To: Robot design team
Subject: Kick-off, carton palletizing robot

Our dealers lose orders from small packing halls that still stack cartons by hand. These customers can't build a cell from loose parts. We need a six-axis palletizing robot arm that arrives with its pedestal, floor plate and vacuum gripper. The control cabinet is a separate project.

- Payload: 20 kg at the flange, gripper included. Reach: 1895 mm, first axis to flange face.
- Closed cartons, tops from 350 × 150 mm, 150 to 300 mm high: 14 kg hanging plumb, 7 kg held sideways.
- Fill an 800 × 1200 mm pallet, 150 mm high, to 1.8 m above the floor. Its near long edge lies 400 mm from the first axis. Cartons pass 100 mm above the finished stack, and may go down beside goods 300 mm higher.
- Serve a 270° sector, swinging at 90°/s with the heaviest carton and 110°/s with 10 kg.
- Repeat within ±0.1 mm.
- Losing power or air must drop neither arm nor carton. A control fault must not wreck the three main axes. ISO 10218-1 applies.
- Supply: 220 V, 5.6 kW of motors in total, air at 6 bar.
- Indoors among cardboard dust, IP40, 30 000 hours in two shifts.
- Tool face: ISO 9409-1-50-4-M6.
- Arm up to 260 kg, so a workshop crane lifts it. Whole station up to 1300 kg for a fork truck, on at most 1.7 × 2.8 m of floor.
- A dealer's fitter must change a motor on site and recover the axis position without measuring instruments.

Plan for 600 a year. Factory cost without cabinet: €11 000.

We machine, weld, bend sheet, paint and assemble in house. Regular suppliers do castings, forgings, gears, mouldings, extrusions, springs, heat treatment, plating and electronics.

## Design

**What the cartons ask of the arm**

The hard cases are the arm at full stretch, a carton hanging far below the wrist, and the pallet's far corner. With the smallest carton, that corner's centre lies 1203 mm from J1.

**1. Link lengths and an elbow with its own drive**

The shoulder stands 170 mm ahead of J1. The links are 730 mm and √(825.5² + 100²) = 831.5 mm, and the flange is 164 mm past J5. The sum is 1895.5 mm.

A rod linkage would keep the J3 motor and reducer, about 16 kg, at the shoulder and save 16 × 9.81 × 0.73 = 115 N m at J2. But full reach needs a straight arm, where a parallel linkage is at dead centre. So J3 gets its drive in the elbow. The upper arm runs beside the robot's middle plane and the forearm stays in it.

**2. Pedestal height from both ends of the stack**

The gripper's foam is 617 mm from J5. Carrying a 300 mm carton over the stack puts J5 at 1.8 + 0.1 + 0.3 + 0.617 = 2.82 m. The lowest 150 mm carton puts it at 0.92 m.

- A 1400 mm pedestal reaches 1444 mm from J1 at the top, where J5 comes to its 115° limit, and 1367 mm at the bottom.
- With 1000 mm, that limit keeps a plumb gripper from getting so high at all.
- With 1800 mm, the bottom reach falls to 860 mm at most.

The column is 350 mm square tube with a 10 mm wall. J2's 2690 N m peak tilts its head by 2690 × 1.356 / (210 GPa × 2.6×10⁸ mm⁴) = 0.067 mrad, or 0.13 mm at full reach.

**3. A heavy floor plate with holes for anchors**

The plate measures 1500 × 2500 × 25 mm. Its weight gives 735 × 9.81 × 0.75 = 5.4 kN m about a long edge, twice J2's peak. The ramps' thrust at the shoulder, 1.92 m up, adds to that peak and has to be worked out too. A 30 mm plate adds 147 kg and takes the station past 1300 kg. A J2 crash exceeds that for a moment (12.5 kN m), so ten 40 mm holes accept anchors. The station must be anchored before it runs, or it could tip; the anchors have to be sized for the hall's floor, with the stopped arm's thrust at shoulder height added to J2's moment. A flat plate also costs less work than a welded frame.

Forks can't get under a plate that lies on the floor. Two pockets of 8 mm sheet, 164 mm wide and 75 mm high inside, are therefore screwed on top of it, 370 mm to either side of J1. The truck drives up from behind with the cables unplugged, and the pockets come off before the pallet goes down. Plate and pockets put 735 × 0.36 + 42 × 0.225 = 274 kg m ahead of J1. The arm with its gripper shifts this by at most about 95 kg m, whichever way it points. So the centre of gravity stays between (274 − 95) / 1211 = 0.15 m and (274 + 95) / 1211 = 0.30 m ahead of J1, while the pockets reach from 0.175 m behind it to 0.625 m ahead. The truck must carry 1211 kg at 0.39 + 0.30 = 0.69 m from its fork heels.

**4. Six drives within 5.6 kW**

Ordinary planetary gearboxes with 5 arc-minutes of play would move the flange by 2.8 mm. J1 to J3 therefore use cycloidal reducers, and J4 to J6 strain-wave units. Motors are 1.8, 1.8, 1.0, 0.4, 0.4 and 0.2 kW, each with a brake and absolute encoder.

| Axis | Needs | Gives, rated / peak |
|---|---|---|
| J1 | about 860 N m for a 1 g ramp at full stretch | 980 / 2450 N m |
| J2 | 20 × 9.81 × 1.73 = 339 N m, plus about 650 from the links | 1020 / 2690 N m |
| J3 | 20 × 9.81 × 1.0 = 196 N m, plus about 155 | 410 / 1025 N m |
| J4 | 73 N m, 7 kg held out sideways | 97 / 281 N m |
| J5 | 7 × 9.81 × 0.767 = 53 N m, plus about 20 for gripper and wrist | 87 / 204 N m |
| J6 | the carton's own inertia | 24 / 72 N m |

The link shares are estimates to be tested. J2 has the least in hand.

A plumb carton swings outward. At 100°/s and 1.73 m, 14 kg gives 14 × 5.3 × 0.767 = 57 N m, or 68 with gripper and wrist. At 122°/s it would be about 100 N m, above J5's rating. The controller therefore limits heavy cartons to 100°/s and every loaded ramp to 1 g.

J6 has the heavy crossed roller bearing, which allows 187 N m of tilt. A level 7 kg carton in a 1 g upward ramp puts about 110 N m on it.

**5. Aluminium where mass is lifted, iron where it isn't**

Turret, upper arm, elbow, forearm tube, fork and wrist body are A356 castings. An iron upper arm with the same walls would weigh some 34 kg more, centred about 0.25 m from J2, and add 34 × 9.81 × 0.25 = 83 N m, which breaks J2's rating. Base and turntable lie low, so they are cast iron.

At 600 a year and this cost aim, sand patterns beat both milling from solid and die-casting tools for links this long.

**6. A wrist narrow enough for a stack**

A J5 motor on its own axis would end about 84 + 118 = 202 mm from the middle. Laid across the fork behind J5 and joined by a toothed belt, it fits under covers that end at 110 mm.

The belt pulls the input shaft sideways, so a 6201 and a 6901 bearing hold it on either side of the wave generator. The pulley overhangs, so a belt pull of 250 N puts 250 × 39.5 / 24 = 411 N on the 6201. At a steady 2500 rpm, half of top speed, it lasts (7000/411)³ × 10⁶ / (60 × 2500) = 33 000 h. The 250 N are assumed, and a twentieth more would bring it below 30 000 h, so the belt's pull must be settled before release.

**7. Gripper on a stem**

Bolted straight to the tool plate, the pad would leave 163 mm below the hose clamp under the fork. A 50 × 5 mm tube with two neck flanges adds 361 mm and makes that 524 mm. The price is the lever on J5.

The pad is 300 × 120 mm, inside the smallest carton top. Ten foam cells of 52 × 47 mm lift 24 100 mm² × 0.06 MPa = 1450 N. Each cell breathes through an open 3 mm throttle, so one uncovered cell shows at the vacuum switch. The ejector sucks without current, and a non-return valve holds the vacuum without air. Cardboard leaks, though, so the carton could still fall. An air tank behind its own non-return valve must keep the ejector sucking, while a pressure switch ahead of that valve makes the arm set the carton down; the ejector's air use over that time gives its size.

**8. Stops for a runaway axis**

Polyurethane buffers lie 2° beyond the J1 and J2 limits and 0.5° beyond J3's. J1 has a steel dog between two buffers. J2 and J3 have cast lugs that meet bushes on steel pins. The estimated energies are 350, 470 and 95 J. J2's 76 kN bends its 36 mm pin to 76 000 × 20 / 4580 = 332 MPa, which calls for 42CrMo4.

**9. Cables and hose through the joints**

J1's reducer is hollow. A sleeve with a 58 mm bore passes a 15 mm and a 12 mm bundle, which twist instead of dragging outside. The larger one crosses the J2 hub, runs inside the upper arm, crosses the elbow and follows the hollow J4 axis. The J6 leads pass J5's 40 mm trunnion bore. The gripper's hose and cable hang in a 780 mm loop, clamped under the fork.

A rear panel carries two plugs, the air inlet and the encoder back-up cell. Slack loops in the base let it come out by 200 mm.

**10. Zero by pin**

At its zero, each axis takes a pin through reamed holes in both links: 8 mm for J1 to J3, 4 mm for the wrist. Dowels clock the screwed joints between them.

**How the pieces are made**

- Links, base, turntable and wrist covers: sand cast, then machined. Links and base have draft, cores and machining stock.
- Pedestal: cut plates and sawn tube, welded, stress relieved, then faced on top.
- Gears: turned, hobbed and hardened, with hob run-out beside the teeth.
- Sleeves, bush, adapter, flanges, J4 and J6 motor plates, tool plate, pins, shaft, trunnion, J5 input cover and support cap: turned. Pulleys: turned, grooves milled.
- Panel, bracket, guard, clamp discs, J5 motor plate, pulley cheek and gripper caps: laser cut flats with at most one bend.
- Stop block, dog and zero block: sawn bar, milled.
- Gripper body: cut from an extrusion. Foam: laser cut. Stem: sawn tube, welded. Floor plate: plasma cut. Truck pockets: laser cut, bent four times.
- Bought: encoder board, motors, reducers, bearings, seals, belt, buffers, connectors, ejector, clamps, screws and the wooden board under the pallet's front edge.

**Order of assembly and service**

1. Bolt pedestal and truck pockets to floor plate, then base to pedestal and J1's stop block to the base.
2. Fit J1 reducer, turntable, dog and turret, then the J2 stop and J1 motor.
3. Fit J2 reducer and motor, then the upper arm.
4. Build the elbow with its J3 and J4 drives on the bench and hang it on.
5. Add adapter, forearm tube, fork, wrist body, J5 drive and J6 drive.
6. Thread the harness, close clamps, panel and covers, grease, pin and store zeros.
7. Fit the gripper.

Motors come off from outside or from under a cover. The brake goes with the motor, so for J2's and J3's the empty arm first leans back on its own stops: J2 at −65°, J3 at 75°, gripper level. There the upper arm and all beyond it pull J2 backward with about (12 + 36 − 22) × 9.81 = 255 N m, the 22 kg m being the forearm's reach forward, which pulls J3 down with about 210 N m. The fitter releases the brake, and the axis sinks 2° or 0.5° onto its bush before a screw is undone. If the motor no longer turns, a sling from the fork truck holds the arm instead, at the elbow for J2 and round the forearm for J3. For J4's and J5's motors, the gripper hangs plumb before a screw is undone. The zero pins can't stand in: J2's crosses 89 mm between the links, and the forearm's 155 N m would bend it to 155 000 / 143 × 89 / 2 / 50.3 = 959 MPa. The J6 motor comes out through the wrist's front. The back-up cell is changed from outside.

**Check against the brief**

The model below has neither the air tank with its valve and switch nor the floor anchors. Both hold up its release. The loose board under the pallet's front edge isn't drawn either.

- 20 kg payload: to be tested. J5 holds it with its centre up to 250 mm beyond the flange. At full stretch J2 allows only about 150 mm.
- Reach: met, 1895 mm.
- Cartons: J5 load met, 68 and 73 N m against 87, and 2 × 73 = 146 N m in a 1 g upward ramp against the 204 N m peak; grip on leaky board to be tested. The pad fits the smallest top.
- Pallet and stack: far corner met, 1367 mm against 1203. Near row met with an offset grip: when J5 is at shoulder height, the folded arm gets only to 170 + 313 = 483 mm from J1, against 475 for the centre of 150 mm wide cartons. The stacking program therefore grips these 483 − 475 = 8 mm beyond their centre; the pad has (150 − 120) / 2 = 15 mm to spare. In front of the robot, the pallet overhangs the floor plate by 90 mm; a wooden board of 1200 × 100 × 25 mm, about 2 kg, comes with the station and is laid against the plate's edge there.
- Goods 300 mm higher: rigid parts clear them by 524 − 300 = 224 mm; the hose loop is to be tested.
- Sector: met, 310°. Swing: met, 100°/s with 14 kg and 122°/s with 10 kg, which puts 10 × 7.8 × 0.767 = 60 N m on J5, or 76 with gripper and wrist, against 87.
- Repeatability, IP40, 30 000 h and ISO 10218-1: to be tested. The reducers' life must first be calculated from their mean loads and speeds.
- Air loss: missed until the tank is added. Runaway stops: missed until the anchors are sized, then to be tested. Power loss: to be tested.
- Supply: met, 220 V, 5.6 kW, 6 bar. Tool face: met, four M6 on a 50 mm circle, 63 mm spigot, 31.5 mm bore.
- Arm mass: to be weighed, about 230 kg. Station: met, 1211 kg with its truck pockets, plus 2 kg for the board; the air tank may weigh 1300 − 1213 = 87 kg. Floor: met, 1.6 × 2.5 m with the board.
- Motor change without instruments: to be tested on site.
- Cost: not costed. Sand castings, flat laser parts and the plain floor plate serve it.

Weak spots: J2's thin static margin, the speed limit with heavy cartons, and a pad that must be fully covered. In a J3 crash, the squeezed bush stops the arm only about 1.3° before a wrist cover reaches the shoulder. This gap and J2's margin have to be recalculated with the weighed links before release.

design.py (build123d, millimetres) builds the pieces and their assembly, and ends with product, the parts list, where each made piece names the folder of its shop programs. Part 1 of 4:

FILE: design.py
"""Six-axis palletizing arm, 20 kg and 1895 mm, with its pedestal, floor plate and vacuum gripper."""

import math
from bisect import bisect
from collections import defaultdict
from functools import cache
from itertools import accumulate
from typing import NamedTuple

from build123d import *


WAYS = {"+X": (1, 0, 0), "-X": (-1, 0, 0), "+Y": (0, 1, 0), "-Y": (0, -1, 0), "+Z": (0, 0, 1), "-Z": (0, 0, -1)}
ACROSS = {"+X": "+Y", "-X": "-Y", "+Y": "-X", "-Y": "+X", "+Z": "+X", "-Z": "+X"}


class Holes(NamedTuple):
    """Like holes in a face. kind: "drill", "ream" or "tap"; sink: a counterbore or spot face (across, deep)."""
    face: Plane
    at: list
    d: float
    depth: float
    kind: str = "drill"
    through: bool = True
    sink: tuple = (0, 0)
    pitch: float = 0


class Bore(NamedTuple):
    """A round seat with a flat floor and a lead-in; metal up to over above the face goes too."""
    face: Plane
    d: float
    depth: float
    lead: float = 0
    over: float = 0


class Pad(NamedTuple):
    """A flat that is milled down to the face from over above it."""
    face: Plane
    length: float
    width: float
    over: float


class Slot(NamedTuple):
    """A short blind slot along its face's X, with a lead-in."""
    face: Plane
    width: float
    depth: float


class Round(NamedTuple):
    """A piece round Z. outside and inside run z, diameter, z, diameter, ..., z; edges are broken by lead, and a loaded shoulder has the radius root."""
    outside: tuple
    inside: tuple = ()
    lead: float = 0.5
    root: float = 0


class Teeth(NamedTuple):
    module: float
    count: int
    start: float
    end: float


class Stop(NamedTuple):
    """A stepped steel pin at a radius from its axis. Its shank, larger than the seat by fit, lies deep in a link; a washer keeps a polyurethane bush on its neck."""
    radius: float
    seat: float
    fit: float
    deep: float
    neck: float
    bush: float
    length: float
    washer: tuple  # across, hole, thick


class Servo(NamedTuple):
    """An AC servo motor; its flange is z = 0, its shaft points to +Z and its sockets to +X."""
    frame: float
    corner: float
    length: float
    flange: float
    pilot: float
    pilot_h: float
    circle: float
    screw: float
    shaft: float
    shaft_l: float
    end_screw: float
    plugs: tuple  # power, encoder
    sockets: tuple = ()  # their diameters, if they are round and sealed


def face(out, x=0, y=0, z=0):
    """The plane through a point that looks out of the metal."""
    return Plane((x, y, z), WAYS[ACROSS[out]], WAYS[out])


def polar(radius, angle):
    return radius * math.cos(math.radians(angle)), radius * math.sin(math.radians(angle))


def ring(count, circle, start=None):
    return [polar(circle / 2, (180 / count if start is None else start) + 360 * k / count) for k in range(count)]


def three_groups(count, circle, step):
    return [polar(circle / 2, 120 * g + step * (k - (count - 1) / 2)) for g in range(3) for k in range(count)]


def corners(length, width, x=0, y=0):
    return [(x + i * length / 2, y + j * width / 2) for i, j in ((1, 1), (-1, 1), (-1, -1), (1, -1))]


def pair(apart, x=0, y=0):
    return [(x - apart / 2, y), (x + apart / 2, y)]


def oblong(x0, x1, y0, y1, r):
    """The corner circles of a rounded rectangle."""
    return [(x1 - r, y1 - r, r), (x0 + r, y1 - r, r), (x0 + r, y0 + r, r), (x1 - r, y0 + r, r)]


def spoke(angle, start, end, width, r):
    """The corner circles of a rounded bar along a radius."""
    c, s = polar(1, angle)
    return [(x * c - y * s, x * s + y * c, r) for x, y, r in oblong(start, end, -width / 2, width / 2, r)]


def tapped(on, at, d, depth, through=False, pitch=0):
    return Holes(on, at, d, depth, "tap", through, pitch=pitch or PITCH[d])


def cleared(on, at, d, depth, sink=(0, 0)):
    return Holes(on, at, CLEAR[d], depth, sink=sink)


def reamed(on, at, d, depth, through=False, sink=(0, 0)):
    """One H7 hole, for a dowel or a zero pin."""
    return Holes(on, [at], d, depth, "ream", through, sink)


def slotted(on, at, d, depth):
    """A radial slot for a dowel beside a close spigot: the spigot centres, and the dowel only clocks."""
    middle = on.from_local_coords((*at, 0))
    return Slot(Plane(middle, middle - on.origin, on.z_dir), d + CLOSE_FIT, depth)


def lip(on, d, over=0):
    """The broken edge of a round mouth, beside which metal stands up to over above the face."""
    return Bore(on.offset(over), d, EDGE_BREAK + over, EDGE_BREAK + over)


def lug_angles(stop, reached, width, height):
    """Where two lugs stand so that their flanks, drafted over height, meet a stop's bush at the two angles that it reaches."""
    back = math.degrees(math.asin(((stop.bush + width) / 2 - height * math.tan(math.radians(DRAFT))) / stop.radius))
    return min(reached) - back, max(reached) + back


# ---------------------------------------------------------------- Standards
PITCH = {3: 0.5, 4: 0.7, 5: 0.8, 6: 1, 8: 1.25, 10: 1.5, 12: 1.75, 16: 2}
CLEAR = {3: 3.4, 4: 4.5, 5: 5.5, 6: 6.6, 8: 9, 10: 11, 12: 13.5, 16: 18}
CAP_HEAD = {3: (5.5, 2.5), 4: (7, 3), 5: (8.5, 4), 6: (10, 5), 8: (13, 6), 10: (16, 8), 12: (18, 10), 16: (24, 14)}  # ISO 4762: head, key
BUTTON_HEAD = {4: (7.6, 2.2, 2.5), 5: (9.5, 2.75, 3)}  # ISO 7380: head, height, key
KEYS = {12: (4, 7.8), 14: (5, 9.3), 19: (6, 12.3), 22: (6, 13.8)}  # DIN 6885 by shaft: width, axis to the hub groove's floor
CENTRE = [(0, 0)]
FIT, WIDE_FIT = 0.04, 0.12  # come off every spigot, and off the large ones
CLOSE_FIT = 0.02  # comes off a spigot that sets a gear's centre: g6 in H7, both gauged
PRESS = 0.01  # comes off a thin bearing's seat; more would close its play, and the ring lies between shoulders
RUN = 0.1  # across a bought unit's bearings
DOWEL_TRAVEL = 1  # a dowel's slot is this much longer than wide
EDGE_BREAK = 0.5  # on the cut rims that a hand meets
BACKLASH = 0.08
DRAFT, BLEND = 1.5, 5
DRILL_POINT = 0.3  # times the diameter
TAP_RUN = 3  # pitches drilled past a blind thread
PAD_CORNER = 9.5
CORD, GROOVE = 2, 3.2  # O-rings: cord, and what their groove takes off a diameter
PLUG_THREAD = dict(d=10, through=True, pitch=1)  # grease ports, DIN 908 M10x1

# ---------------------------------------------------------------- Axes
SHOULDER_X, SHOULDER_Z, UPPER_ARM, ELBOW_RISE, FOREARM, WRIST = 170, 494.6, 730, 100, 825.5, 164
# Angles from the upright upper arm and level forearm; J2, J3 and J5 count forward and down.
# The ranges are the controller's; J1 to J3 meet their buffers OVERRUN degrees further on.
# At its zero each axis takes a pin through two reamed holes, one in either link, and one dowel clocks each screwed joint
POSE = {"J1": -10, "J2": 46, "J3": -23, "J4": 0, "J5": 67, "J6": -10}
RANGE = {"J1": (-155, 155), "J2": (-65, 140), "J3": (-110, 75), "J4": (-180, 180), "J5": (-115, 115), "J6": (-360, 360)}
OVERRUN = {"J1": 2, "J2": 2, "J3": 0.5}  # folded right in, J3 has squeezed its bush by 78.4; a wrist cover would reach the shoulder at 79.7
STOPPED = {axis: (RANGE[axis][0] - more, RANGE[axis][1] + more) for axis, more in OVERRUN.items()}
ARM_PIN, WRIST_PIN = 8, 4  # the zero pins

# ---------------------------------------------------------------- Floor plate and pedestal
FLOOR_L, FLOOR_W, FLOOR_T, FLOOR_X, FLOOR_R = 1500, 2500, 25, 360, 10
ANCHORS, ANCHOR_D = corners(1300, 2300, FLOOR_X) + corners(880, 1800, FLOOR_X) + pair(1300, FLOOR_X), 40
ANCHOR_LIPS = [lip(face("+Z", *at, FLOOR_T), ANCHOR_D) for at in ANCHORS]
PEDESTAL_H, COLUMN, COLUMN_WALL, COLUMN_R = 1400, 350, 10, 30
END_PLATE, END_PLATE_R, END_PLATE_VENT, FOOT_T, TOP_T = 430, 12, 120, 20, 24
COLUMN_L = PEDESTAL_H - FOOT_T - TOP_T
FOOT_BOLTS = cleared(face("+Z", z=FOOT_T), corners(384, 384), 16, FOOT_T)
FLOOR_TAPS = tapped(face("+Z", z=FLOOR_T), FOOT_BOLTS.at, 16, FLOOR_T, True)
TOP_TAPS = tapped(face("+Z", z=TOP_T), corners(350, 350), 16, TOP_T, True)
TOP_DOWELS = Holes(face("+Z", z=TOP_T), [(125, -184), (-125, 184)], 12, TOP_T, "ream")
WASHER_16 = Round((0, 30, 3), (0, 17, 3), 0)
# Two pockets take a truck's forks from behind, on either side of the centre of gravity; they come off before the pallet goes down
POCKET_L, POCKET_W, POCKET_H, POCKET_FLANGE, POCKET_T, POCKET_AT = 800, 180, 83, 55, 8, [(225, -370), (225, 370)]
POCKET_BOLTS = cleared(face("+Z", z=POCKET_T), corners(680, 240), 12, POCKET_T)
POCKET_TAPS = tapped(face("+Z", z=FLOOR_T), [p for at in POCKET_AT for p in corners(680, 240, *at)], 12, FLOOR_T, True)

# ---------------------------------------------------------------- Motors, with brake and absolute encoder
MOTOR_130 = Servo(130, 165, 180, 12, 110, 5, 145, 8, 22, 55, 6, ("M23 6", "M12 6"), (26, 15))
MOTOR_110 = Servo(110, 146, 170, 12, 95, 5, 130, 8, 19, 45, 6, ("M17 6", "M12 6"), (22, 15))
MOTOR_60 = Servo(60, 78, 118, 7, 50, 3, 70, 4, 14, 30, 5, ("Micro-Fit 2x3", "Nano-Fit 2x3"))
MOTOR_60_SEALED = MOTOR_60._replace(plugs=("M12 power 6", "M12 6"), sockets=(16, 15))
MOTOR_60_SHORT = MOTOR_60._replace(length=100)

# ---------------------------------------------------------------- Base: z from its mounting face
BASE_H, BASE_FOOT, BASE_FOOT_T = 160, oblong(-200, 200, -200, 200, 25), 24
BASE_CONE = [(180, 20), (150, 80), (138, BASE_H)]  # radius, height
BASE_FLOOR = 115  # the underside of the floor that closes J1's grease room
BASE_ROOM = [(163, 0), (163, 20), (136, 80), (129, BASE_FLOOR), (46, BASE_FLOOR), (46, 131), (96, 131)]
BASE_BOWL = [(0, BASE_FLOOR), (124, BASE_FLOOR), (132, BASE_H)]  # stays round the reducer's seat where the box opens into the cone
BOX_BACK, BOX_H, BOX_OUTLINE, BOX_EDGE = -270, 152, oblong(-276, -90, -119, 119, 9), 4
BOX_ROOM, BOX_MID = (192, 118, 16), 76  # width, height, corner
BASE_BOLTS = cleared(face("+Z", z=BASE_FOOT_T), TOP_TAPS.at, 16, BASE_FOOT_T, (34, 2))
BASE_DOWELS = Holes(face("+Z", z=BASE_FOOT_T), TOP_DOWELS.at, 12, BASE_FOOT_T, "ream")
BASE_JACKS = tapped(face("+Z", z=BASE_FOOT_T), corners(368, 276), 8, BASE_FOOT_T, True)  # lift it off its dowels
JACK_RELIEFS = Holes(face("-Z"), BASE_JACKS.at, 13, 6, through=False)
BASE_SEAT = Bore(face("+Z", z=BASE_H), 199, 32, 1)
BASE_SEAL_SEAT = Bore(BASE_SEAT.face.offset(-BASE_SEAT.depth), 110, 8, 0.5)  # its lip runs on the sleeve's flange
BASE_WAY = Bore(BASE_SEAL_SEAT.face.offset(-BASE_SEAL_SEAT.depth), 100, 6)
J1_CASE_RING = ring(14, 233)
BASE_TAPS = tapped(BASE_SEAT.face, J1_CASE_RING, 10, 21.5)
PANEL_TAPS = tapped(face("-X", BOX_BACK, 0, BOX_MID), corners(210, 110), 5, 11)
BASE_EARTH = tapped(face("+Z", z=BOX_MID - BOX_ROOM[1] / 2), [(-245, -72)], 5, BOX_MID - BOX_ROOM[1] / 2, True)
TABLE_CIRCLE = 154  # radius of the turret's screws
J1_ZERO_AT = polar(TABLE_CIRCLE, 202)
BASE_ZERO = reamed(face("+Z", z=BOX_H), J1_ZERO_AT, ARM_PIN, 11, sink=(14, 2))

# J1 stop: the dog meets either buffer flat; each takes the loaded arm's 350 J in 12 mm, at 58 kN
STOP_X, STOP_FOOT, STOP_H, STOP_POST_L = -215, (80, 120, 26), 102, 53
BUFFER_D, BUFFER_L, BUFFER_R, BUFFER_Z = 50, 30, 197, 226
DOG = (40, 50, 64)
STOP_PAD = Pad(face("+Z", STOP_X, 0, BOX_H - 2), STOP_FOOT[0] + 12, STOP_FOOT[1] + 12, 3)
STOP_TAPS = tapped(STOP_PAD.face, corners(54, 90), 12, 15, True)
STOP_DOWELS = Holes(STOP_PAD.face, [(-27, -16), (-27, 16)], 12, 15, "ream")
STOP_BOLTS = cleared(face("+Z", z=STOP_FOOT[2]), STOP_TAPS.at, 12, STOP_FOOT[2])
STOP_DOWEL_HOLES = STOP_DOWELS._replace(face=STOP_BOLTS.face, depth=STOP_FOOT[2])
STOP_DOWEL_POSITION = 0.02  # each pair is reamed in one set-up, so that the block goes over both dowels
BUFFER_TAPS = [tapped(Plane(Vector(*polar(BUFFER_R, angle), BUFFER_Z) - STOP_PAD.face.origin, WAYS["+Z"], (*polar(1, angle - math.copysign(90, angle)), 0))
                      .offset(-DOG[0] / 2 - BUFFER_L), CENTRE, 10, 16) for angle in STOPPED["J1"]]
STOP_WALLS = [face("-X", STOP_FOOT[0] / 2 - STOP_POST_L), *(tap.face for tap in BUFFER_TAPS)]
BUFFER = Round((-14, 10, 0, BUFFER_D, BUFFER_L), lead=0.6)

# Connector panel: z = 0 on the box, +Z outward
PANEL, PANEL_T, PANEL_PULL = (226, 142, 8), 5, 200
SOCKET_AT = dict(zip(("Encoder", "Power"), pair(140, 0, 12)))
SOCKET_L = {"Power": 86, "Encoder": 66}  # the cut-outs of heavy-duty sizes 16 B and 10 B
SOCKET_CUT, SOCKET_SCREWS, SOCKET_FLANGE, HOOD = (
    {use: (width, length + more) for use, length in SOCKET_L.items()} for width, more in ((35, 0), (32, 17), (43, 27), (43, 7)))
SOCKET_FLANGE_T, SOCKET_H, SOCKET_BACK, HOOD_H, HOOD_GLAND = 4, 28, 10, 57, (30, 24, 34)  # the gland: across, long, above the hood's rim
LOCK_LUGS = (64, 14, 8)
LOCK_TAPS = tapped(face("+Z", z=SOCKET_H), pair(54), 4, LOCK_LUGS[2], True)
LOCK_BOLTS = cleared(face("+Z", z=LOCK_LUGS[2]), LOCK_TAPS.at, 4, LOCK_LUGS[2])
SOCKET_TAPS = tapped(face("+Z", z=PANEL_T), [p for use, at in SOCKET_AT.items() for p in corners(*SOCKET_SCREWS[use], *at)], 4, PANEL_T, True)
PANEL_BOLTS = cleared(SOCKET_TAPS.face, PANEL_TAPS.at, 5, PANEL_T)
AIR_INLET = tapped(SOCKET_TAPS.face, [(SOCKET_AT["Encoder"][0], -47)], 12, PANEL_T, True, 1)
CELL_TAP = tapped(SOCKET_TAPS.face, [(0, 45)], 20, PANEL_T, True, 1.5)  # the back-up cell is changed from outside, with the cabinet on
CELL_HOLDER = Round((-50, 18, -8, CELL_TAP.d, 0, 26, 3, 22, 15))
BOARD, BOARD_T, BOARD_Y, BOARD_HOLES, STANDOFF = (84, 48, 3), 1.6, 8, corners(74, 38), (4.2, 12)
STANDOFF_HOLES = Holes(SOCKET_TAPS.face, [(x, y + BOARD_Y) for x, y in BOARD_HOLES], STANDOFF[0], PANEL_T)
TONGUE_L, TONGUE_W, TONGUE_T, TONGUE_LEG, TONGUE_R, TONGUE_Z, TONGUE_SCREW_H = 180, 104, 5, 28, 5, 22, 19
TONGUE_BOLTS = cleared(SOCKET_TAPS.face, pair(36, 0, TONGUE_Z + TONGUE_SCREW_H - BOX_MID), 5, PANEL_T)
TONGUE_TAPS = tapped(face("-X", z=TONGUE_SCREW_H), pair(36), 5, TONGUE_T, True)
CLAMP, CLAMP_SCREWS = (52, 20, 34), pair(38)  # block clamps: across, along the cable, high
ARM_BUNDLE, TURRET_BUNDLE, WRIST_BUNDLE, J6_BUNDLE, TOOL_BUNDLE = 15, 12, 11.5, 3.4, 9  # across, in their covers
CLAMP_TURNED = [(y, x) for x, y in CLAMP_SCREWS]
CLAMP_BOLTS = cleared(face("+Z", z=CLAMP[2]), CLAMP_SCREWS, 5, CLAMP[2], (9.5, 6))
TONGUE_CLAMPS = [tapped(face("+Z", 165, side * CLAMP[0] / 2, TONGUE_T), CLAMP_TURNED, 5, TONGUE_T, True) for side in (-1, 1)]
TONGUE_EARTHS = tapped(face("+Z", 35, 0, TONGUE_T), [(0, 26 * (k - 1.5)) for k in range(4)], 5, TONGUE_T, True)  # the bracket is the earth bar

# ---------------------------------------------------------------- J1: hollow cycloidal reducer, size 100; z = 0 on the base
J1_FACE, J1_UNDER, J1_PILOT, J1_OUT_CIRCLE, SLEEVE_D, SLEEVE_BORE, SLEEVE_L = 45, -28, 180, 142, 66, 58, 238
J1_CASE = Round((-22, BASE_SEAT.d - WIDE_FIT, -12, BASE_SEAT.d - GROOVE, -9.3, BASE_SEAT.d - WIDE_FIT, 0, 250, 22, 210, 37), (-22, J1_PILOT + RUN, -6, 190 + RUN, 20, J1_PILOT + RUN, 24, 200, 37))
J1_CARRIER = Round((J1_UNDER, J1_PILOT - FIT, -5.9, 190, 19.9, J1_PILOT - CLOSE_FIT, J1_FACE), (J1_UNDER, SLEEVE_D, 20, 80 + RUN, 30, 90, J1_FACE))
J1_CASE_BOLTS = cleared(face("+Z", z=22), J1_CASE_RING, 10, 22)
J1_OUT_TAPS = tapped(face("+Z", z=J1_FACE), three_groups(3, J1_OUT_CIRCLE, 24), 12, 20)
J1_SLEEVE_TAPS = tapped(face("-Z", z=J1_UNDER), ring(4, 79), 4, 9)
J1_DOWEL = reamed(J1_OUT_TAPS.face, polar(J1_OUT_CIRCLE / 2, 60), 10, 10)
J1_GREASE_WAY = Holes(J1_OUT_TAPS.face, [(-J1_OUT_CIRCLE / 2, 0)], 8, 58, through=False)  # rises from under the cycloid discs
J1_WHEEL, J1_PINION_TEETH = Teeth(1.75, 112, 104, 119), Teeth(1.75, 28, 64, 83)
J1_CENTRE_GEAR = Round((20.1, 80, 30.1, 86, 125, 80, 135), (20.1, 70, 135))
SLEEVE_FLANGE_T = 14
J1_SLEEVE = Round((-SLEEVE_FLANGE_T, 90, 0, SLEEVE_D - FIT, 20, SLEEVE_D - GROOVE, 22.65, SLEEVE_D - FIT, 180, SLEEVE_D - GROOVE, 182.65, SLEEVE_D - FIT, SLEEVE_L),
                  (-SLEEVE_FLANGE_T, SLEEVE_BORE, SLEEVE_L), 0.8)
J1_SLEEVE_BOLTS = cleared(face("-Z", z=-SLEEVE_FLANGE_T), J1_SLEEVE_TAPS.at, 4, SLEEVE_FLANGE_T)
J1_GLAND, GLAND_HOLE_Y = Round((-12, SLEEVE_BORE, 0, 68, 32), (-12, 52, 20)), 12  # closes the sleeve round both bundles
GLAND_HOLES = [Holes(face("+Z", z=J1_GLAND.outside[-1]), [(0, side * GLAND_HOLE_Y)], d, 12) for side, d in ((-1, ARM_BUNDLE), (1, TURRET_BUNDLE))]
J1_PINION = Round((6, 55, 26, 42, 64, 52.5, 83), (6, 22, 56, 32, 83))  # z from the motor's flange
END_WASHER_22, END_WASHER_14, END_WASHER_12 = (30, 6.6, 3), (22, 5.5, 1.5), (18, 4.5, 1.5)  # across, hole, thick

# Turntable: z from the base's mounting face
TABLE_D, TABLE_TOP, TABLE_FLOOR, TABLE_SPIGOT = 336, 255, 228, 256
TURNTABLE = Round((200, TABLE_D, TABLE_TOP, TABLE_SPIGOT - CLOSE_FIT, 259), (200, J1_PILOT, BASE_H + J1_FACE, 100, TABLE_FLOOR, 244, 259), 1)
TABLE_BOLTS = cleared(face("+Z", z=TABLE_FLOOR), J1_OUT_TAPS.at, 12, TABLE_FLOOR - BASE_H - J1_FACE)
TABLE_TAPS = tapped(face("+Z", z=TABLE_TOP), [polar(TABLE_CIRCLE, a) for a in (52, 68, 84, 190, 214, 238, 262, 286, 310, 334)], 10, 20)
TABLE_DOWEL = reamed(TABLE_TAPS.face, polar(TABLE_CIRCLE, 298), 10, 10)
TABLE_DOWEL_SLOT = slotted(face("-Z", z=BASE_H + J1_FACE), *((x, -y) for x, y in J1_DOWEL.at), J1_DOWEL.d, 11)
TABLE_ZERO = reamed(TABLE_TAPS.face, J1_ZERO_AT, ARM_PIN, TABLE_TOP - TURNTABLE.outside[0], True)
J1_DRAIN = Holes(face("-X", -TABLE_D / 2, 0, 216), CENTRE, 10, 15, "tap", False, (18, 3), 1)  # old grease leaves at the rim
DRAIN_WAYS = [Holes(J1_DRAIN.face, CENTRE, 9, TABLE_D / 2 - J1_OUT_CIRCLE / 2 + 2, through=False),
              Holes(face("-Z", z=BASE_H + J1_FACE), J1_GREASE_WAY.at, 8, 11, through=False)]
DOG_PAD = Pad(face("+X", 158, 0, BUFFER_Z), DOG[0] + RUN, 80, 11)  # a slot, whose wall takes the blow
DOG_TAPS = tapped(DOG_PAD.face, [(0, -12), (0, 12)], 12, 25)
DOG_BOLTS = cleared(face("+Z", z=DOG[2]), DOG_TAPS.at, 12, DOG[2], (20, 31))

# ---------------------------------------------------------------- Turret: z from the base's mounting face; outlines are circles (x, z, radius)
DRUM = [(TABLE_D / 2, TABLE_TOP), (TABLE_D / 2, 276), (141, 283), (132, 332), (0, 344)]
DRUM_ROOM = [(118, TABLE_TOP), (118, 318), (62, 320), (60, 285)]
UPRIGHT, UPRIGHT_T, UPRIGHT_EDGE = [(54, 296, 16), (126, 290, 16), (SHOULDER_X, SHOULDER_Z, 132)], 78, 12
BUTTRESS, BUTTRESS_T = [(62, 300, 14), (122, 290, 14), (160, 350, 14), (62, 350, 14)], 44
UPRIGHT_POCKET, UPRIGHT_WEB = [(64, 351, 10), (176, 358, 10), (64, 430, 10)], 38
J1_MOTOR_ANGLE = 135
J1_MOTOR_X, J1_MOTOR_Y = polar(J1_WHEEL.module * (J1_WHEEL.count + J1_PINION_TEETH.count) / 2, J1_MOTOR_ANGLE)
DECK = 345
MOTOR_BOSS, MOTOR_BOSS_L = [(J1_MOTOR_X, 304, 46), (J1_MOTOR_X + 58, 339, 12), (J1_MOTOR_X - 58, 339, 12)], 154
DECK_RIGHT, DECK_LEFT = (oblong(-58, 24, 310, 350, 6), 120), (oblong(-30, 46, 300, 351, 8), 136)
DECK_PADS = [Pad(face("+Z", -90, 20, DECK), 160, 300, 8), Pad(face("+Z", 0, -78, DECK), 68, 104, 8), Pad(face("+Z", 12, 130, DECK), 90, 40, 8)]
TURRET_BOLTS = cleared(face("+Z", z=290), TABLE_TAPS.at, 10, 290 - TABLE_TOP, (22, 15))
WASHER_10 = Round((0, 20, 2), (0, 10.5, 2), 0)
TURRET_ZERO_WAY = Holes(TURRET_BOLTS.face, [J1_ZERO_AT], CLEAR[ARM_PIN], TURRET_BOLTS.depth)
TURRET_PILOT = Bore(face("-Z", z=TABLE_TOP), TABLE_SPIGOT, 5, 1)
TURRET_DOWEL_SLOT = slotted(TURRET_PILOT.face, *((x, -y) for x, y in TABLE_DOWEL.at), TABLE_DOWEL.d, 11)
CENTRE_BEARING_SEAT = Bore(face("-Z", z=285), 100 - PRESS, 10.5, 0.5)  # leaves the centre gear end play
CENTRE_BEARING_RELIEF = Bore(CENTRE_BEARING_SEAT.face.offset(-CENTRE_BEARING_SEAT.depth), 93, 1.5)
SLEEVE_SEAT = Bore(face("-Z", z=297), SLEEVE_D, 56, 1)
J1_MOTOR_SEAT = Bore(face("+Z", J1_MOTOR_X, J1_MOTOR_Y, DECK), MOTOR_130.pilot, 8, 1)
J1_SEAL_SEAT = Bore(J1_MOTOR_SEAT.face.offset(-8), 72, 8, 0.5)
J1_PINION_WAY = Bore(J1_MOTOR_SEAT.face.offset(-16), 60, DECK - 16 - TABLE_TOP - 2)
J1_MOTOR_TAPS = tapped(J1_MOTOR_SEAT.face, ring(4, MOTOR_130.circle), 8, 15)
TURRET_CLAMPS = [tapped(face("+Z", x, y, DECK), CLAMP_SCREWS, 5, 9) for x, y in ((-8, -104), (12, 122))]
# The red guard that stands before the J1 motor: X up from the deck, its foot along Z
GUARD_H, GUARD_W, GUARD_T, GUARD_FOOT, GUARD_CROWN, GUARD_SCREW_H = 205, 104, 3, 24, 70, 15
GUARD_SEAT = Plane((-96, 18, DECK), WAYS["+Z"], WAYS["-Y"])
GUARD_BOLTS = cleared(face("+X", GUARD_T, 0, GUARD_SCREW_H), pair(64), 5, GUARD_T)
GUARD_TAPS = tapped(face("+Z", *GUARD_SEAT.offset(GUARD_SCREW_H).origin), GUARD_BOLTS.at, 5, 11)
EARTH_SPOT = Bore(face("+Y", 0, 134, 328), 20, 0, over=3)  # left bare
TURRET_EARTH = tapped(EARTH_SPOT.face, CENTRE, 5, 7)
J1_FILLER = tapped(face("+Z", z=DECK), [(-44, -72)], depth=27, **PLUG_THREAD)
J2_FACE = Bore(face("-Y", SHOULDER_X, 0, SHOULDER_Z), 247, 0, over=4)
J2_SEAT = Bore(J2_FACE.face, 182, 26, 1)
J2_MOTOR_WELL = Bore(face("+Y", SHOULDER_X, UPRIGHT_T, SHOULDER_Z), 180, 28, 2)
J2_MOTOR_SEAT = Bore(J2_MOTOR_WELL.face.offset(-28), MOTOR_130.pilot, 8, 1)
J2_SEAL_SEAT = Bore(J2_MOTOR_SEAT.face.offset(-8), 55, 8, 0.5)
J2_GEAR_WAY = Bore(J2_FACE.face.offset(-J2_SEAT.depth), 44, 29, 0.5)  # bored with the reducer's seat; the motor's seat is centred on it
J2_CASE_TAPS = tapped(J2_FACE.face, ring(12, 226), 10, 23)
J2_MOTOR_TAPS = tapped(J2_MOTOR_SEAT.face, ring(4, MOTOR_130.circle), 8, 15)
J2_FILLER = tapped(J2_MOTOR_SEAT.face, [(0, 78)], depth=24, **PLUG_THREAD)

# J2 and J3 stops: the loaded arm's 470 and 95 J squeeze the bushes by 12.3 and 6.1 at 76 and 31 kN.
# That bends the pins to 330 and 220 MPa, and presses their seats with 90 and 135, where the castings yield at 165
J2_STOP = Stop(165, 50, -CLOSE_FIT, 90, 36, 80, 40, (50, 11, 4))
J3_STOP = Stop(122, 36, 0.05, 40, 28, 50, 30, (34, 11, 3))
STOP_ROOT = 2.5
J2_STOP_ANGLE, J2_BOSS_R, J2_BOSS_L = 237, 41, 86
J2_STOP_AT = polar(J2_STOP.radius, J2_STOP_ANGLE)
J2_BOSS = [(*J2_STOP_AT, J2_BOSS_R), (*polar(149, J2_STOP_ANGLE - 19), 16), (*polar(205, J2_STOP_ANGLE - 2), 14)]  # stands on the drum all along
J2_COVE_BED, J2_COVE, J2_COVE_L = oblong(14, 48, 324, 353, 4), [(30.5, 349, 8)], 110  # a round gutter blends the boss into the deck
J2_STOP_SEAT = Bore(face("-Y", SHOULDER_X + J2_STOP_AT[0], -J2_BOSS_L, SHOULDER_Z + J2_STOP_AT[1]), J2_STOP.seat, J2_STOP.deep, 1)
J2_STOP_FACE = Bore(J2_STOP_SEAT.face, J2_STOP.bush + 10, 0, over=40)  # leaves the bush room to bulge beside the drum
J2_STOP_ROOF = [(0, -26), (57, -26), (57, 50)]  # the drum's roof dips under it
J2_STOP_BOLT = cleared(face("+Y", *J2_STOP_SEAT.face.offset(-J2_BOSS_L - UPRIGHT_WEB).origin), CENTRE, 10, J2_BOSS_L + UPRIGHT_WEB - J2_STOP.deep, (18, 4))
J2_STOP_TAP = tapped(face("-Z", z=-J2_STOP.deep), CENTRE, 10, 18)  # one screw from behind holds the pin, and frees it after a crash

# ---------------------------------------------------------------- J2 and J3: cycloidal reducers, sizes 110 and 40; z = 0 under the case's flange
J2_OUT, J2_PILOT, J2_OUT_CIRCLE, J3_OUT, J3_PILOT, J3_OUT_CIRCLE, J3_SPIGOT = 52, 166, 130, 42, 135, 100, 160
J2_CASE = Round((-15, J2_SEAT.d - CLOSE_FIT, -9, J2_SEAT.d - GROOVE, -6.3, J2_SEAT.d - CLOSE_FIT, 0, 244, 25, 208, 46), (-15, J2_PILOT + RUN, 0, 184 + RUN, 34, J2_PILOT + RUN, 46))
J2_CARRIER = Round((-23, J2_PILOT - FIT, 0.1, 184, 33.9, J2_PILOT - WIDE_FIT, J2_OUT), (-23, 42, 16, 29, J2_OUT))
J2_CASE_BOLTS = cleared(face("+Z", z=25), J2_CASE_TAPS.at, 10, 25)
J2_OUT_TAPS = tapped(face("+Z", z=J2_OUT), three_groups(4, J2_OUT_CIRCLE, 20), 12, 23)
J2_DOWEL = reamed(J2_OUT_TAPS.face, (-J2_OUT_CIRCLE / 2, 0), 10, 10)
J2_INPUT, J2_INPUT_TEETH = Round((6, 40, 64, 20, 96), (6, 22, 55, 6.6, 72, 11, 96)), Teeth(1.5, 16, 76, 96)  # z from the motor's flange
J3_CASE = Round((-13, J3_SPIGOT - CLOSE_FIT, -8, J3_SPIGOT - GROOVE, -5.3, J3_SPIGOT - CLOSE_FIT, 0, 190, 20, 160, 36), (-13, J3_PILOT + RUN, 0, 148 + RUN, 26, J3_PILOT + RUN, 36))
J3_CARRIER = Round((-19, J3_PILOT - FIT, 0.1, 148, 25.9, J3_PILOT - WIDE_FIT, J3_OUT), (-19, 37, 0, 24, J3_OUT))
J3_CASE_BOLTS = cleared(face("+Z", z=20), ring(16, 175), 8, 20)
J3_OUT_TAPS = tapped(face("+Z", z=J3_OUT), three_groups(3, J3_OUT_CIRCLE, 24), 10, 21)
J3_DOWEL = reamed(J3_OUT_TAPS.face, (-J3_OUT_CIRCLE / 2, 0), 10, 10)
J3_INPUT, J3_INPUT_TEETH = Round((6, 35, 58, 16, 96), (6, 19, 45, 6.6, 62, 11, 96)), Teeth(1.25, 16, 78, 96)

# ---------------------------------------------------------------- Upper arm: X from J2 to J3, Z outward from the robot's middle plane
ARM_PARTING = 125
ARM_ROWS = [(*row, 5, ARM_PARTING) for row in (
    (30, -86, 86, 66, 134), (110, -84, 86, 68, 147), (170, -72, 80, 78, 178), (240, -60, 76, 88, 194), (365, -52, 74, 94, 196),
    (490, -52, 70, 96, 194), (560, -56, 66, 100, 178), (620, -60, 64, 103, 153), (700, -62, 62, 105, 141))]
RIB_H, RIB_ROOT, RIB_W = 5, 13, 18  # a rounded rib runs along each flank, from hub to hub
ARM_RIBS = [[(row[0], *sorted((row[k] - side * RIB_ROOT, row[k] + side * RIB_H)), ARM_PARTING - RIB_W / 2, ARM_PARTING + RIB_W / 2, 2.2, ARM_PARTING) for row in ARM_ROWS]
            for k, side in ((1, -1), (2, 1))]
ARM_ROOM_ROWS = [(*row, 4, sum(row[3:]) / 2) for row in (
    (120, -62, 64, 84, 124), (150, -60, 64, 88, 133), (190, -53, 62, 94, 164), (240, -46, 60, 101, 181), (365, -38, 60, 106, 184), (490, -38, 56, 108, 181), (560, -40, 48, 113, 162))]
LOWER_HUB, UPPER_HUB, HUB_EDGE = (122, 49, 140), (99, 99, 146), 8  # radius, inner face, outer face
J2_LUG, J3_LUG, J3_LUG_H = (96, 170, 60, 8), (101, 127, 40, 7), 95  # from radius, to radius, width, corner
J2_LUG_FACE, J2_LUG_TOP = J2_BOSS_L + 3, 136  # the lugs stand outboard, where the folded wrist passes beside them
J2_LUG_ANGLES = lug_angles(J2_STOP, [J2_STOP_ANGLE - 90 + end for end in STOPPED["J2"]], J2_LUG[2], ARM_PARTING - J2_BOSS_L - J2_STOP.length)
J3_LUG_ANGLES = lug_angles(J3_STOP, [end - 90 for end in STOPPED["J3"]], J3_LUG[2], UPPER_HUB[1] - J3_STOP.length)  # on the elbow
J3_BOSS_R = 30
J3_STOP_SEAT = Bore(face("-Z", UPPER_ARM - J3_STOP.radius, 0, UPPER_HUB[1]), J3_STOP.seat, J3_STOP.deep, 1)
J2_ZERO_R, J3_ZERO_R = 143, 114  # each zero pin passes a lug, and an ear on the other link
TURRET_EAR, ARM_EAR = spoke(J2_LUG_ANGLES[0] + 90, 124, J2_ZERO_R + 14, 32, 10), spoke(J3_LUG_ANGLES[1] - 90, 85, J3_ZERO_R + 11, 22, 10)
TURRET_ZERO = reamed(J2_FACE.face.offset(2), polar(J2_ZERO_R, J2_LUG_ANGLES[0] + 90), ARM_PIN, 16, sink=(14, 2))
ARM_ZEROS = [reamed(face("+Z", z=J2_LUG_TOP), polar(J2_ZERO_R, J2_LUG_ANGLES[0]), ARM_PIN, J2_LUG_TOP - J2_LUG_FACE, True, (14, 2)),
             reamed(face("+Z", UPPER_ARM, 0, ARM_PARTING + 5), polar(J3_ZERO_R, J3_LUG_ANGLES[1] - 90), ARM_PIN, 29, True, (14, 2))]
ARM_MOUTHS, MOUTH_FLOOR = [oblong(95, 225, -34, 34, 16), oblong(505, 640, -34, 34, 16)], 148
ARM_PAD_Z = MOUTH_FLOOR - 2
ARM_PADS = [Pad(face("+Z", x, 0, ARM_PAD_Z), length, 60, 3) for x, length in ((135, 34), (584, 56))]
ARM_CLAMPS = [tapped(face("+Z", x, 0, ARM_PAD_Z), CLAMP_TURNED, 5, 9) for x in (135, 595)]
ARM_EARTH = tapped(face("+Z", 570, -19, ARM_PAD_Z), CENTRE, 5, 7)
J3_SEAT_Y = 60
ARM_PILOTS = [Bore(face("-Z", z=LOWER_HUB[1]), J2_PILOT, J2_OUT - LOWER_HUB[1], 0.5), Bore(face("-Z", UPPER_ARM, 0, UPPER_HUB[1]), J3_PILOT, J3_SEAT_Y + J3_OUT - UPPER_HUB[1], 0.5)]
ARM_DOWEL_SLOTS = [slotted(seat.face.offset(-seat.depth), *pin.at, pin.d, 11) for seat, pin in zip(ARM_PILOTS, (J2_DOWEL, J3_DOWEL))]
ARM_WELLS = [Bore(face("+Z", z=LOWER_HUB[2]), 178, 34, over=8), Bore(face("+Z", UPPER_ARM, 0, UPPER_HUB[2]), 154, 18, over=8)]
ARM_WELL_LIPS = [lip(well.face, well.d, 3) for well in ARM_WELLS]
DISC_T, LOWER_DISC, UPPER_DISC, DISC_HOLE = 6, 176, 152, 24  # quenched plate, which yields at 1200 MPa; the class 12.9 heads press with up to 810
ARM_BOLTS = [cleared(ARM_WELLS[0].face.offset(-34), J2_OUT_TAPS.at, 12, 54), cleared(ARM_WELLS[1].face.offset(-18), J3_OUT_TAPS.at, 10, 26)]
ARM_PORTS = [tapped(bolts.face, CENTRE, 10, 12, pitch=1) for bolts in ARM_BOLTS]
ARM_PORT_WAYS = [Holes(bolts.face, CENTRE, 9, bolts.depth) for bolts in ARM_BOLTS]

# ---------------------------------------------------------------- Elbow: origin on J3, X along the forearm
J4_WHEEL_TEETH, J4_PINION_TEETH = Teeth(1.25, 78, -38, -26), Teeth(1.25, 38, 16, 30.5)
J4_MOTOR_Z = ELBOW_RISE + J4_WHEEL_TEETH.module * (J4_WHEEL_TEETH.count + J4_PINION_TEETH.count) / 2
BARREL_R, BARREL_L, BARREL_EDGE, CUP_R = 105, 75, 8, 86
ELBOW_WEB, ELBOW_WEB_T = [(4, -10, 90), (146, 50, 30)], 48
NOSE_D, NOSE_BACK, NOSE_FRONT = 168, 91, 182
LOBE_ROWS = [(20, -58, 58, 100, 232, 2.4, 172), (88, -58, 58, 100, 231, 2.4, 170), (130, -55, 55, 100, 222, 2.4, 164), (178, -40, 40, 100, 180, 2.4, 138)]
VISOR = [(97, 96, 8), (190, 96, 8), (190, 246, 8), (24, 246, 8)]  # the lobe's side outline: it reaches back over the J4 motor
GEAR_ROOM, GEAR_ROOM_X = [(0, ELBOW_RISE, 55), (0, J4_MOTOR_Z, 38)], (104, 128)
ELBOW_PAD, ELBOW_RIB = Pad(face("-Y", -6, 8, 117), 90, 22, 72), oblong(-35, 23, 80, 112, 6)
ELBOW_CLAMP = tapped(face("+Z", -6, -46, 106), CLAMP_SCREWS, 5, 9)
J3_FACE = Bore(face("-Y", y=-J3_SEAT_Y), 196, 0, over=26)
J3_SEAT = Bore(J3_FACE.face, J3_SPIGOT, 22, 1)
J3_CASE_TAPS = tapped(J3_FACE.face, J3_CASE_BOLTS.at, 8, 18)
J3_MOTOR_FACE = Bore(face("+Y"), 162, 0, over=4)
J3_MOTOR_SEAT = Bore(J3_MOTOR_FACE.face, MOTOR_110.pilot, 8, 1)
J3_SEAL_SEAT = Bore(J3_MOTOR_FACE.face.offset(-8), 47, 7, 0.5)
J3_GEAR_WAY = Bore(J3_FACE.face.offset(-J3_SEAT.depth), 39, 42, 0.5)  # bored with the reducer's seat; the motor's seat is centred on it
J3_MOTOR_TAPS = tapped(J3_MOTOR_FACE.face, ring(4, MOTOR_110.circle), 8, 15)
J3_FILLER = tapped(J3_MOTOR_FACE.face, [(0, -65)], depth=38, **PLUG_THREAD)
J4_SEAT_X, J4_PLATE_X = 145, 95
J4_WELL = Bore(face("+X", NOSE_FRONT, 0, ELBOW_RISE), 144, NOSE_FRONT - J4_SEAT_X, 1)
J4_SEAT = Bore(face("+X", J4_SEAT_X, 0, ELBOW_RISE), 120, 10, 1)
J4_SEAL_SEAT = Bore(face("+X", GEAR_ROOM_X[0], 0, ELBOW_RISE), 42, 7, over=2)
J4_SLEEVE_WAY = Bore(J4_SEAL_SEAT.face.offset(-7), 35, 24)
J4_CASE_TAPS = tapped(J4_SEAT.face, ring(12, 132), 5, 11)
J4_PLATE_FACE = Bore(face("-X", J4_PLATE_X, 0, J4_MOTOR_Z), 96.5, 0, over=80)
J4_PLATE_SEAT = Bore(J4_PLATE_FACE.face, 78, 10, 0.5)
J4_PLATE_RING = ring(6, 88)
J4_PLATE_TAPS = [tapped(J4_PLATE_FACE.face, J4_PLATE_RING[:3], 4, 9), tapped(J4_PLATE_FACE.face, J4_PLATE_RING[3:], 4, 9, True)]
J4_PORT_FACES = [Bore(face(out, sum(GEAR_ROOM_X) / 2, y, z), 20, 0, over=over) for out, y, z, over in (("+Y", 53, J4_MOTOR_Z, 6), ("-Y", -63, 60, 15))]
J4_PORTS = [tapped(spot.face, CENTRE, depth=depth, **PLUG_THREAD) for spot, depth in zip(J4_PORT_FACES, (17, 33))]  # filler, drain
J4_ZERO_R, ELBOW_EAR_X = 95, 180
ELBOW_EAR = oblong(130, ELBOW_EAR_X, -6, 24, 5)
ELBOW_ZEROS = [reamed(face("-Y", y=-J3_LUG_H), polar(J3_ZERO_R, J3_LUG_ANGLES[1]), ARM_PIN, 16, sink=(14, 2)),
               reamed(face("+X", ELBOW_EAR_X, 0, ELBOW_RISE), (0, -J4_ZERO_R), WRIST_PIN, 12, sink=(10, 2))]

# ---------------------------------------------------------------- J4: hollow strain-wave unit, size 32; z = 0 on its seat
J4_OUT, J4_PILOT, J4_OUT_CIRCLE = 43, 110, 96
J4_CASE = Round((-8, J4_SEAT.d - CLOSE_FIT, -5.7, J4_SEAT.d - GROOVE, -3, J4_SEAT.d - CLOSE_FIT, 0, 142, 26), (-8, 45 + RUN, 3, J4_PILOT + RUN, 12, 118 + RUN, 22, J4_PILOT + RUN, 26))
J4_OUTPUT = Round((4, J4_PILOT - FIT, 12.1, 118, 21.9, J4_PILOT - FIT, J4_OUT), (4, 81, 20, 45 + RUN, J4_OUT))
J4_WAVE = Round((-38, 45 - FIT / 2, 5, 80, 19, 45, 40), (-38, 36, 40))
J4_CASE_BOLTS = cleared(face("+Z", z=26), J4_CASE_TAPS.at, 5, 26)
J4_OUT_TAPS = tapped(face("+Z", z=J4_OUT), ring(12, J4_OUT_CIRCLE), 5, 12)
J4_DOWEL = reamed(J4_OUT_TAPS.face, (J4_OUT_CIRCLE / 2, 0), 6, 7)
J4_WHEEL = Round((-38, 100, -26, 60, -14), (-38, 45, -14))
J4_FLAT = 21.5
J4_SET_TAPS = [tapped(face(out, *at, -20), CENTRE, 5, 9, True) for out, at in (("+X", (30, 0)), ("+Y", (0, 30)))]
J4_PINION = Round((4, 28, 16, 50, 30.5), (4, 14, 30.5))  # z from the motor's flange
J4_PLATE_T = 5
J4_PLATE = Round((0, 96, J4_PLATE_T, J4_PLATE_SEAT.d - CLOSE_FIT, 14), (0, MOTOR_60.pilot, 4, 32, 7, 40, 14))
J4_PLATE_BOLTS = cleared(face("-Z"), J4_PLATE_RING, 4, J4_PLATE_T)
J4_MOTOR_TAPS = tapped(face("-Z"), ring(4, MOTOR_60.circle), 4, J4_PLATE.outside[-1], True)

# ---------------------------------------------------------------- Forearm: Z of adapter, sleeve and tube runs along J4 from J3
BAND_D, BAND_CIRCLE, NECK_R, NECK_CIRCLE, TUBE_START, TUBE_PILOT, ADAPTER_FLOOR, FORK_BACK = 176, 160, 47, 58, 222, 126, 203, -262.5
TUBE_END = FOREARM + FORK_BACK
ADAPTER = Round((184, BAND_D, TUBE_START, TUBE_PILOT - WIDE_FIT, 226), (184, J4_PILOT, J4_SEAT_X + J4_OUT, 32, ADAPTER_FLOOR, 114, 226), 0.8)
ADAPTER_BOLTS = cleared(face("+Z", z=ADAPTER_FLOOR), J4_OUT_TAPS.at, 5, 15)
ADAPTER_TAPS = tapped(face("+Z", z=TUBE_START), ring(8, BAND_CIRCLE), 6, 13)
ADAPTER_DOWEL_HOLE = reamed(face("-Z", z=J4_SEAT_X + J4_OUT), *J4_DOWEL.at, 6, 8)
DIAMOND_HEAD = (6, 1.5, 4.4)  # height, land, width across the relieved sides of the pin that clocks the adapter
DIAMOND_SHANK = 6.02  # p6, pressed into H7
ADAPTER_DOWEL = reamed(ADAPTER_TAPS.face, (BAND_CIRCLE / 2, 0), 6, 8)
J4_SLEEVE_TAPS = tapped(ADAPTER_BOLTS.face, ring(4, 44), 4, 9)
ZERO_BLOCK, ZERO_FLOOR, ZERO_PLAY = (32, 32, 18), 84, 0.16
ZERO_PAD = Pad(face("-Y", 0, -ZERO_FLOOR, 201), ZERO_BLOCK[0] + ZERO_PLAY, 64, 5)  # a slot that keys the block
ZERO_TAPS = tapped(ZERO_PAD.face, pair(19), 4, 10)
ZERO_BOLTS = cleared(face("+Z", z=ZERO_BLOCK[2]), ZERO_TAPS.at, 4, ZERO_BLOCK[2], (8, 10))
ZERO_HOLE = reamed(face("+Y", 0, ZERO_BLOCK[1] / 2, J4_ZERO_R - ZERO_FLOOR), (0, 0), WRIST_PIN, ZERO_BLOCK[1], True)
J4_SLEEVE = Round((88, 32 - FIT, ADAPTER_FLOOR, 54, 207), (88, 27, 207), 0.8)
J4_SLEEVE_BOLTS = cleared(face("+Z", z=207), J4_SLEEVE_TAPS.at, 4, 4)
TUBE = [(BAND_D / 2, TUBE_START), (BAND_D / 2, 234), (71, 238), (70, 302), (64, 308), (44, 520), (43, 534), (NECK_R, 539), (NECK_R, TUBE_END)]  # radius, z: a cone between two collars
TUBE_ROOM = [(60, TUBE_START), (60, 298), (56, 305), (35, 520), (17, 538), (17, TUBE_END)]  # it follows the collar, so the wall thins away from the flange
TUBE_SEAT = Bore(face("-Z", z=TUBE_START), TUBE_PILOT, 5, 0.5)
TUBE_BOLTS = cleared(face("+Z", z=240), ADAPTER_TAPS.at, 6, 240 - TUBE_START, (12, 8))
TUBE_BUSH_SEAT = Bore(face("+Z", z=TUBE_END), 40, 8, 0.5)
TUBE_TAPS = tapped(TUBE_BUSH_SEAT.face, ring(8, NECK_CIRCLE), 6, 14)
TUBE_DOWEL_HOLE = reamed(TUBE_SEAT.face, *ADAPTER_DOWEL.at, 6, 7)
TUBE_DOWEL = reamed(TUBE_BUSH_SEAT.face, (0, NECK_CIRCLE / 2), 6, 7)
NECK_BUSH = Round((-8, TUBE_BUSH_SEAT.d - FIT, 7.5), (-8, 30, 7.5))

# Fork: origin on J5
EAR_R, FORK_TAIL, FORK_SIDE, FORK_GAP, CROTCH = 68, (-178, 0, 62), 68, 48, -92
FORK_OUTLINE = [(0, 0, EAR_R), FORK_TAIL]

NECK_ROWS = [(FORK_BACK - 6, -NECK_R, NECK_R, -NECK_R, NECK_R, 2, 0), (-248, -NECK_R, NECK_R, -48, 48, 2.1, 0), (-218, -50, 50, -56, 56, 2.6, 0), (-180, -56, 56, -64, 64, 3.2, 0)]
MOTOR_ROOM_BACK = -218
MOTOR_ROOM = oblong(MOTOR_ROOM_BACK, -102, -37, 37, 8)
FORK_BUSH_SEAT = Bore(face("-X", FORK_BACK), TUBE_BUSH_SEAT.d, 8, 0.5)
FORK_DOWEL_HOLE = reamed(FORK_BUSH_SEAT.face, *TUBE_DOWEL.at, 6, 8)
NECK_WAY = 36
NECK_GROMMET = Round((-32, NECK_WAY, 0, 42, 3), (-32, WRIST_BUNDLE, -20, 31, 3), 0)  # split; pushed in from the motor room once the plugs are through
FORK_BOLTS = cleared(face("+X", -217), TUBE_TAPS.at, 6, -217 - FORK_BACK, (12, 2.5))
FORK_CAP_SEAT = Bore(face("+X", CROTCH), 72, 11, over=2)
J5_SEAT_Y, J5_OUT_Y, J5_PILOT = 58, 44, 80
J5_SEAT = Bore(face("-Y", y=-FORK_SIDE), 110, FORK_SIDE - J5_SEAT_Y, 0.5)
J5_WAY = Bore(face("-Y", y=-J5_SEAT_Y), 84, 11)
J5_CASE_TAPS = tapped(J5_WAY.face, ring(12, 100), 4, J5_SEAT_Y - FORK_GAP, True)  # they hold the reducer's case by friction
SUPPORT_SEAT = Bore(face("+Y", y=FORK_SIDE), 84, 21, 0.5)
SUPPORT_TAPS = tapped(SUPPORT_SEAT.face, ring(6, 95), 4, 9)
J5_ZERO_AT = (-54, 17)
FORK_ZERO = reamed(SUPPORT_SEAT.face, J5_ZERO_AT, WRIST_PIN, SUPPORT_SEAT.depth, True)
FORK_ZERO_TAP = tapped(SUPPORT_SEAT.face, [J5_ZERO_AT], 5, 9.5)  # a set screw keeps dust out
WIRE_CLIP_TAPS = tapped(SUPPORT_SEAT.face, [(80, -24), (80, 24)], 4, 9)
OUTLET_FACES = [Bore(face("-Z", -192, y, -58), 20, 0, over=5) for y in (-22, 22)]
AIR_OUTLET, TOOL_OUTLET = (tapped(spot.face, CENTRE, 12, 21, True, 1) for spot in OUTLET_FACES)
HOSE_PAD = Pad(face("-Z", -146, 47, -59), CLAMP[0] + 6, CLAMP[1] + 6, 7)  # its clamp keeps the gripper's loop from pulling at plug and union
HOSE_CLAMP = tapped(HOSE_PAD.face, CLAMP_SCREWS, 5, 9)
TOOL_SOCKET = Round((-22, 12, 0, 16, 4, 9, 10))
COVER_OUTLINE, COVER_H, COVER_WALL, COVER_DRAFT, COVER_EDGE = [(x, y, r - 1) for x, y, r in FORK_OUTLINE], 42, 4, 7, 12
COVER_SCREW_AT, COVER_BOSS_R = [(-72, 54), (-72, -54), (-188, 50), (-188, -50)], 7
COVER_BOLTS = cleared(face("+Z", z=COVER_H), COVER_SCREW_AT, 4, COVER_H, (8, 15))
COVER_TAPS = [tapped(J5_SEAT.face, COVER_SCREW_AT, 4, 10), tapped(SUPPORT_SEAT.face, [(-x, y) for x, y in COVER_SCREW_AT], 4, 10)]

# ---------------------------------------------------------------- J5: belt and strain-wave unit, size 25; z outward from the middle plane
BELT_PITCH, BELT_TEETH, BELT_W, BELT_Z, BELT_BACK, PITCH_LINE = 5, 85, 8, 88.5, 1.7, 0.57  # HTD 425-5M-8
PULLEY_TEETH, PULLEY_FLANGE_D, PULLEY_FLANGE_Z = 30, 53, 87.5
HTD_DEPTH, HTD_FLOOR_R, HTD_FLARE, HTD_TIP_R = 2.2, 1.6, 6, 0.48  # the groove of an HTD 5M pulley
PULLEY_R = PULLEY_TEETH * BELT_PITCH / math.tau - PITCH_LINE
BELT_CENTRES = BELT_PITCH * (BELT_TEETH - PULLEY_TEETH) / 2
MOTOR_PULLEY = Round((72, 26, 86, PULLEY_FLANGE_D, PULLEY_FLANGE_Z, 2 * PULLEY_R, 98.3), (72, 14, 98.3), 0.3)
REDUCER_PULLEY = Round((82, 18, 85, PULLEY_FLANGE_D, PULLEY_FLANGE_Z, 2 * PULLEY_R, 97.5), (82, 12, 97.5))
PULLEY_CHEEK = (PULLEY_FLANGE_D, 5.5, 1.5)
J5_PLATE, J5_PLATE_T, J5_PLATE_SLOTS, SLOT_TRAVEL = (66, 104, 6), 5, corners(40, 90), 5
J5_MOTOR_TAPS = tapped(face("+Z", z=J5_PLATE_T), ring(4, MOTOR_60.circle), 4, J5_PLATE_T, True)
J5_PLATE_TAPS = tapped(face("-Y", -BELT_CENTRES, -FORK_SIDE), J5_PLATE_SLOTS, 4, 10)
J5_CASE = Round((J5_SEAT_Y, J5_SEAT.d - CLOSE_FIT, 76), (J5_SEAT_Y, J5_PILOT + RUN, 60, 88 + RUN, 67, J5_PILOT + RUN, 76))
J5_OUTPUT = Round((J5_OUT_Y, J5_PILOT - FIT, 60.1, 88, 66.9, J5_PILOT - FIT, 70), (48, 20, 50, 24 - PRESS, 56, 62, 70))
J5_WAVE = Round((58, 61, 68, 22, 71, 18, 72), (58, 12, 72))
J5_CASE_BOLTS = cleared(face("+Z", z=84), J5_CASE_TAPS.at, 4, 26)
J5_OUT_TAPS = tapped(face("-Z", z=J5_OUT_Y), ring(8, 44), 6, 12, True)
J5_DOWEL = reamed(J5_OUT_TAPS.face, (-33, 0), 6, 7)
J5_INPUT_COVER = Round((72, J5_PILOT + RUN - CLOSE_FIT, 76, 109, 84), (72, 32 - 2 * PRESS, 82, 27, 84), 0.3)
J5_COVER_BOLTS = J5_CASE_BOLTS._replace(depth=8)
J5_SHAFT = Round((49.5, 12 - FIT / 4, 56.5, 15, 58, 12 - FIT / 4, 97), lead=0.3)
J5_SHAFT_TAP = tapped(face("+Z", z=J5_SHAFT.outside[-1]), CENTRE, 4, 8)
J5_KEY, J5_KEY_AT, J5_KEY_FLOOR = (12, 4, 4), (65, 90), 3.5
TRUNNION = Round((42, 62 - FIT, 46, 82, 52, 54, 59.5, 50 - FIT / 4, 68), (42, 40, 68))  # its bearing floats; the reducer locates the wrist
TRUNNION_BOLTS = cleared(face("+Z", z=52), [polar(36, 45 * k) for k in range(-3, 4)], 4, 6)
TRUNNION_GROMMET, SMALL_SOCKET_Y = Round((52, TRUNNION.inside[1], 68, 46, 70), (60, 34, 70), 0), (-7, 7)
TRUNNION_GROMMET_HOLES = Holes(face("+Z", z=60), [(0, y) for y in SMALL_SOCKET_Y], J6_BUNDLE, 8)
SUPPORT_CAP = Round((59, SUPPORT_SEAT.d - FIT, FORK_SIDE, 104, 73), (59, 65 - PRESS, 67, 60, 73))
SUPPORT_BOLTS = cleared(face("+Z", z=73), SUPPORT_TAPS.at, 4, 5)

# ---------------------------------------------------------------- Wrist body: origin on J5, X toward the flange
WRIST_R, WRIST_SIDE, WRIST_NOSE_R, WRIST_FRONT = 53, 46, 51, 92
WRIST_ROOM_D, WRIST_ROOM_BACK, WRIST_WALL_Y, WRIST_WINDOW = 82, -15, -33, 57
WRIST_FLATS = [Pad(face(out, 0, side * WRIST_SIDE), 170, 130, 6) for out, side in (("-Y", -1), ("+Y", 1))]
WRIST_PILOT = Bore(WRIST_FLATS[0].face, J5_PILOT, WRIST_SIDE - J5_OUT_Y, 0.3)
TRUNNION_SEAT = Bore(WRIST_FLATS[1].face, 62, 4.5, 0.5)
TRUNNION_TAPS = tapped(TRUNNION_SEAT.face, TRUNNION_BOLTS.at, 4, 7.5)
WRIST_BOLTS = cleared(face("+Y", y=WRIST_WALL_Y), J5_OUT_TAPS.at, 6, J5_OUT_Y + WRIST_WALL_Y, (11, 4))
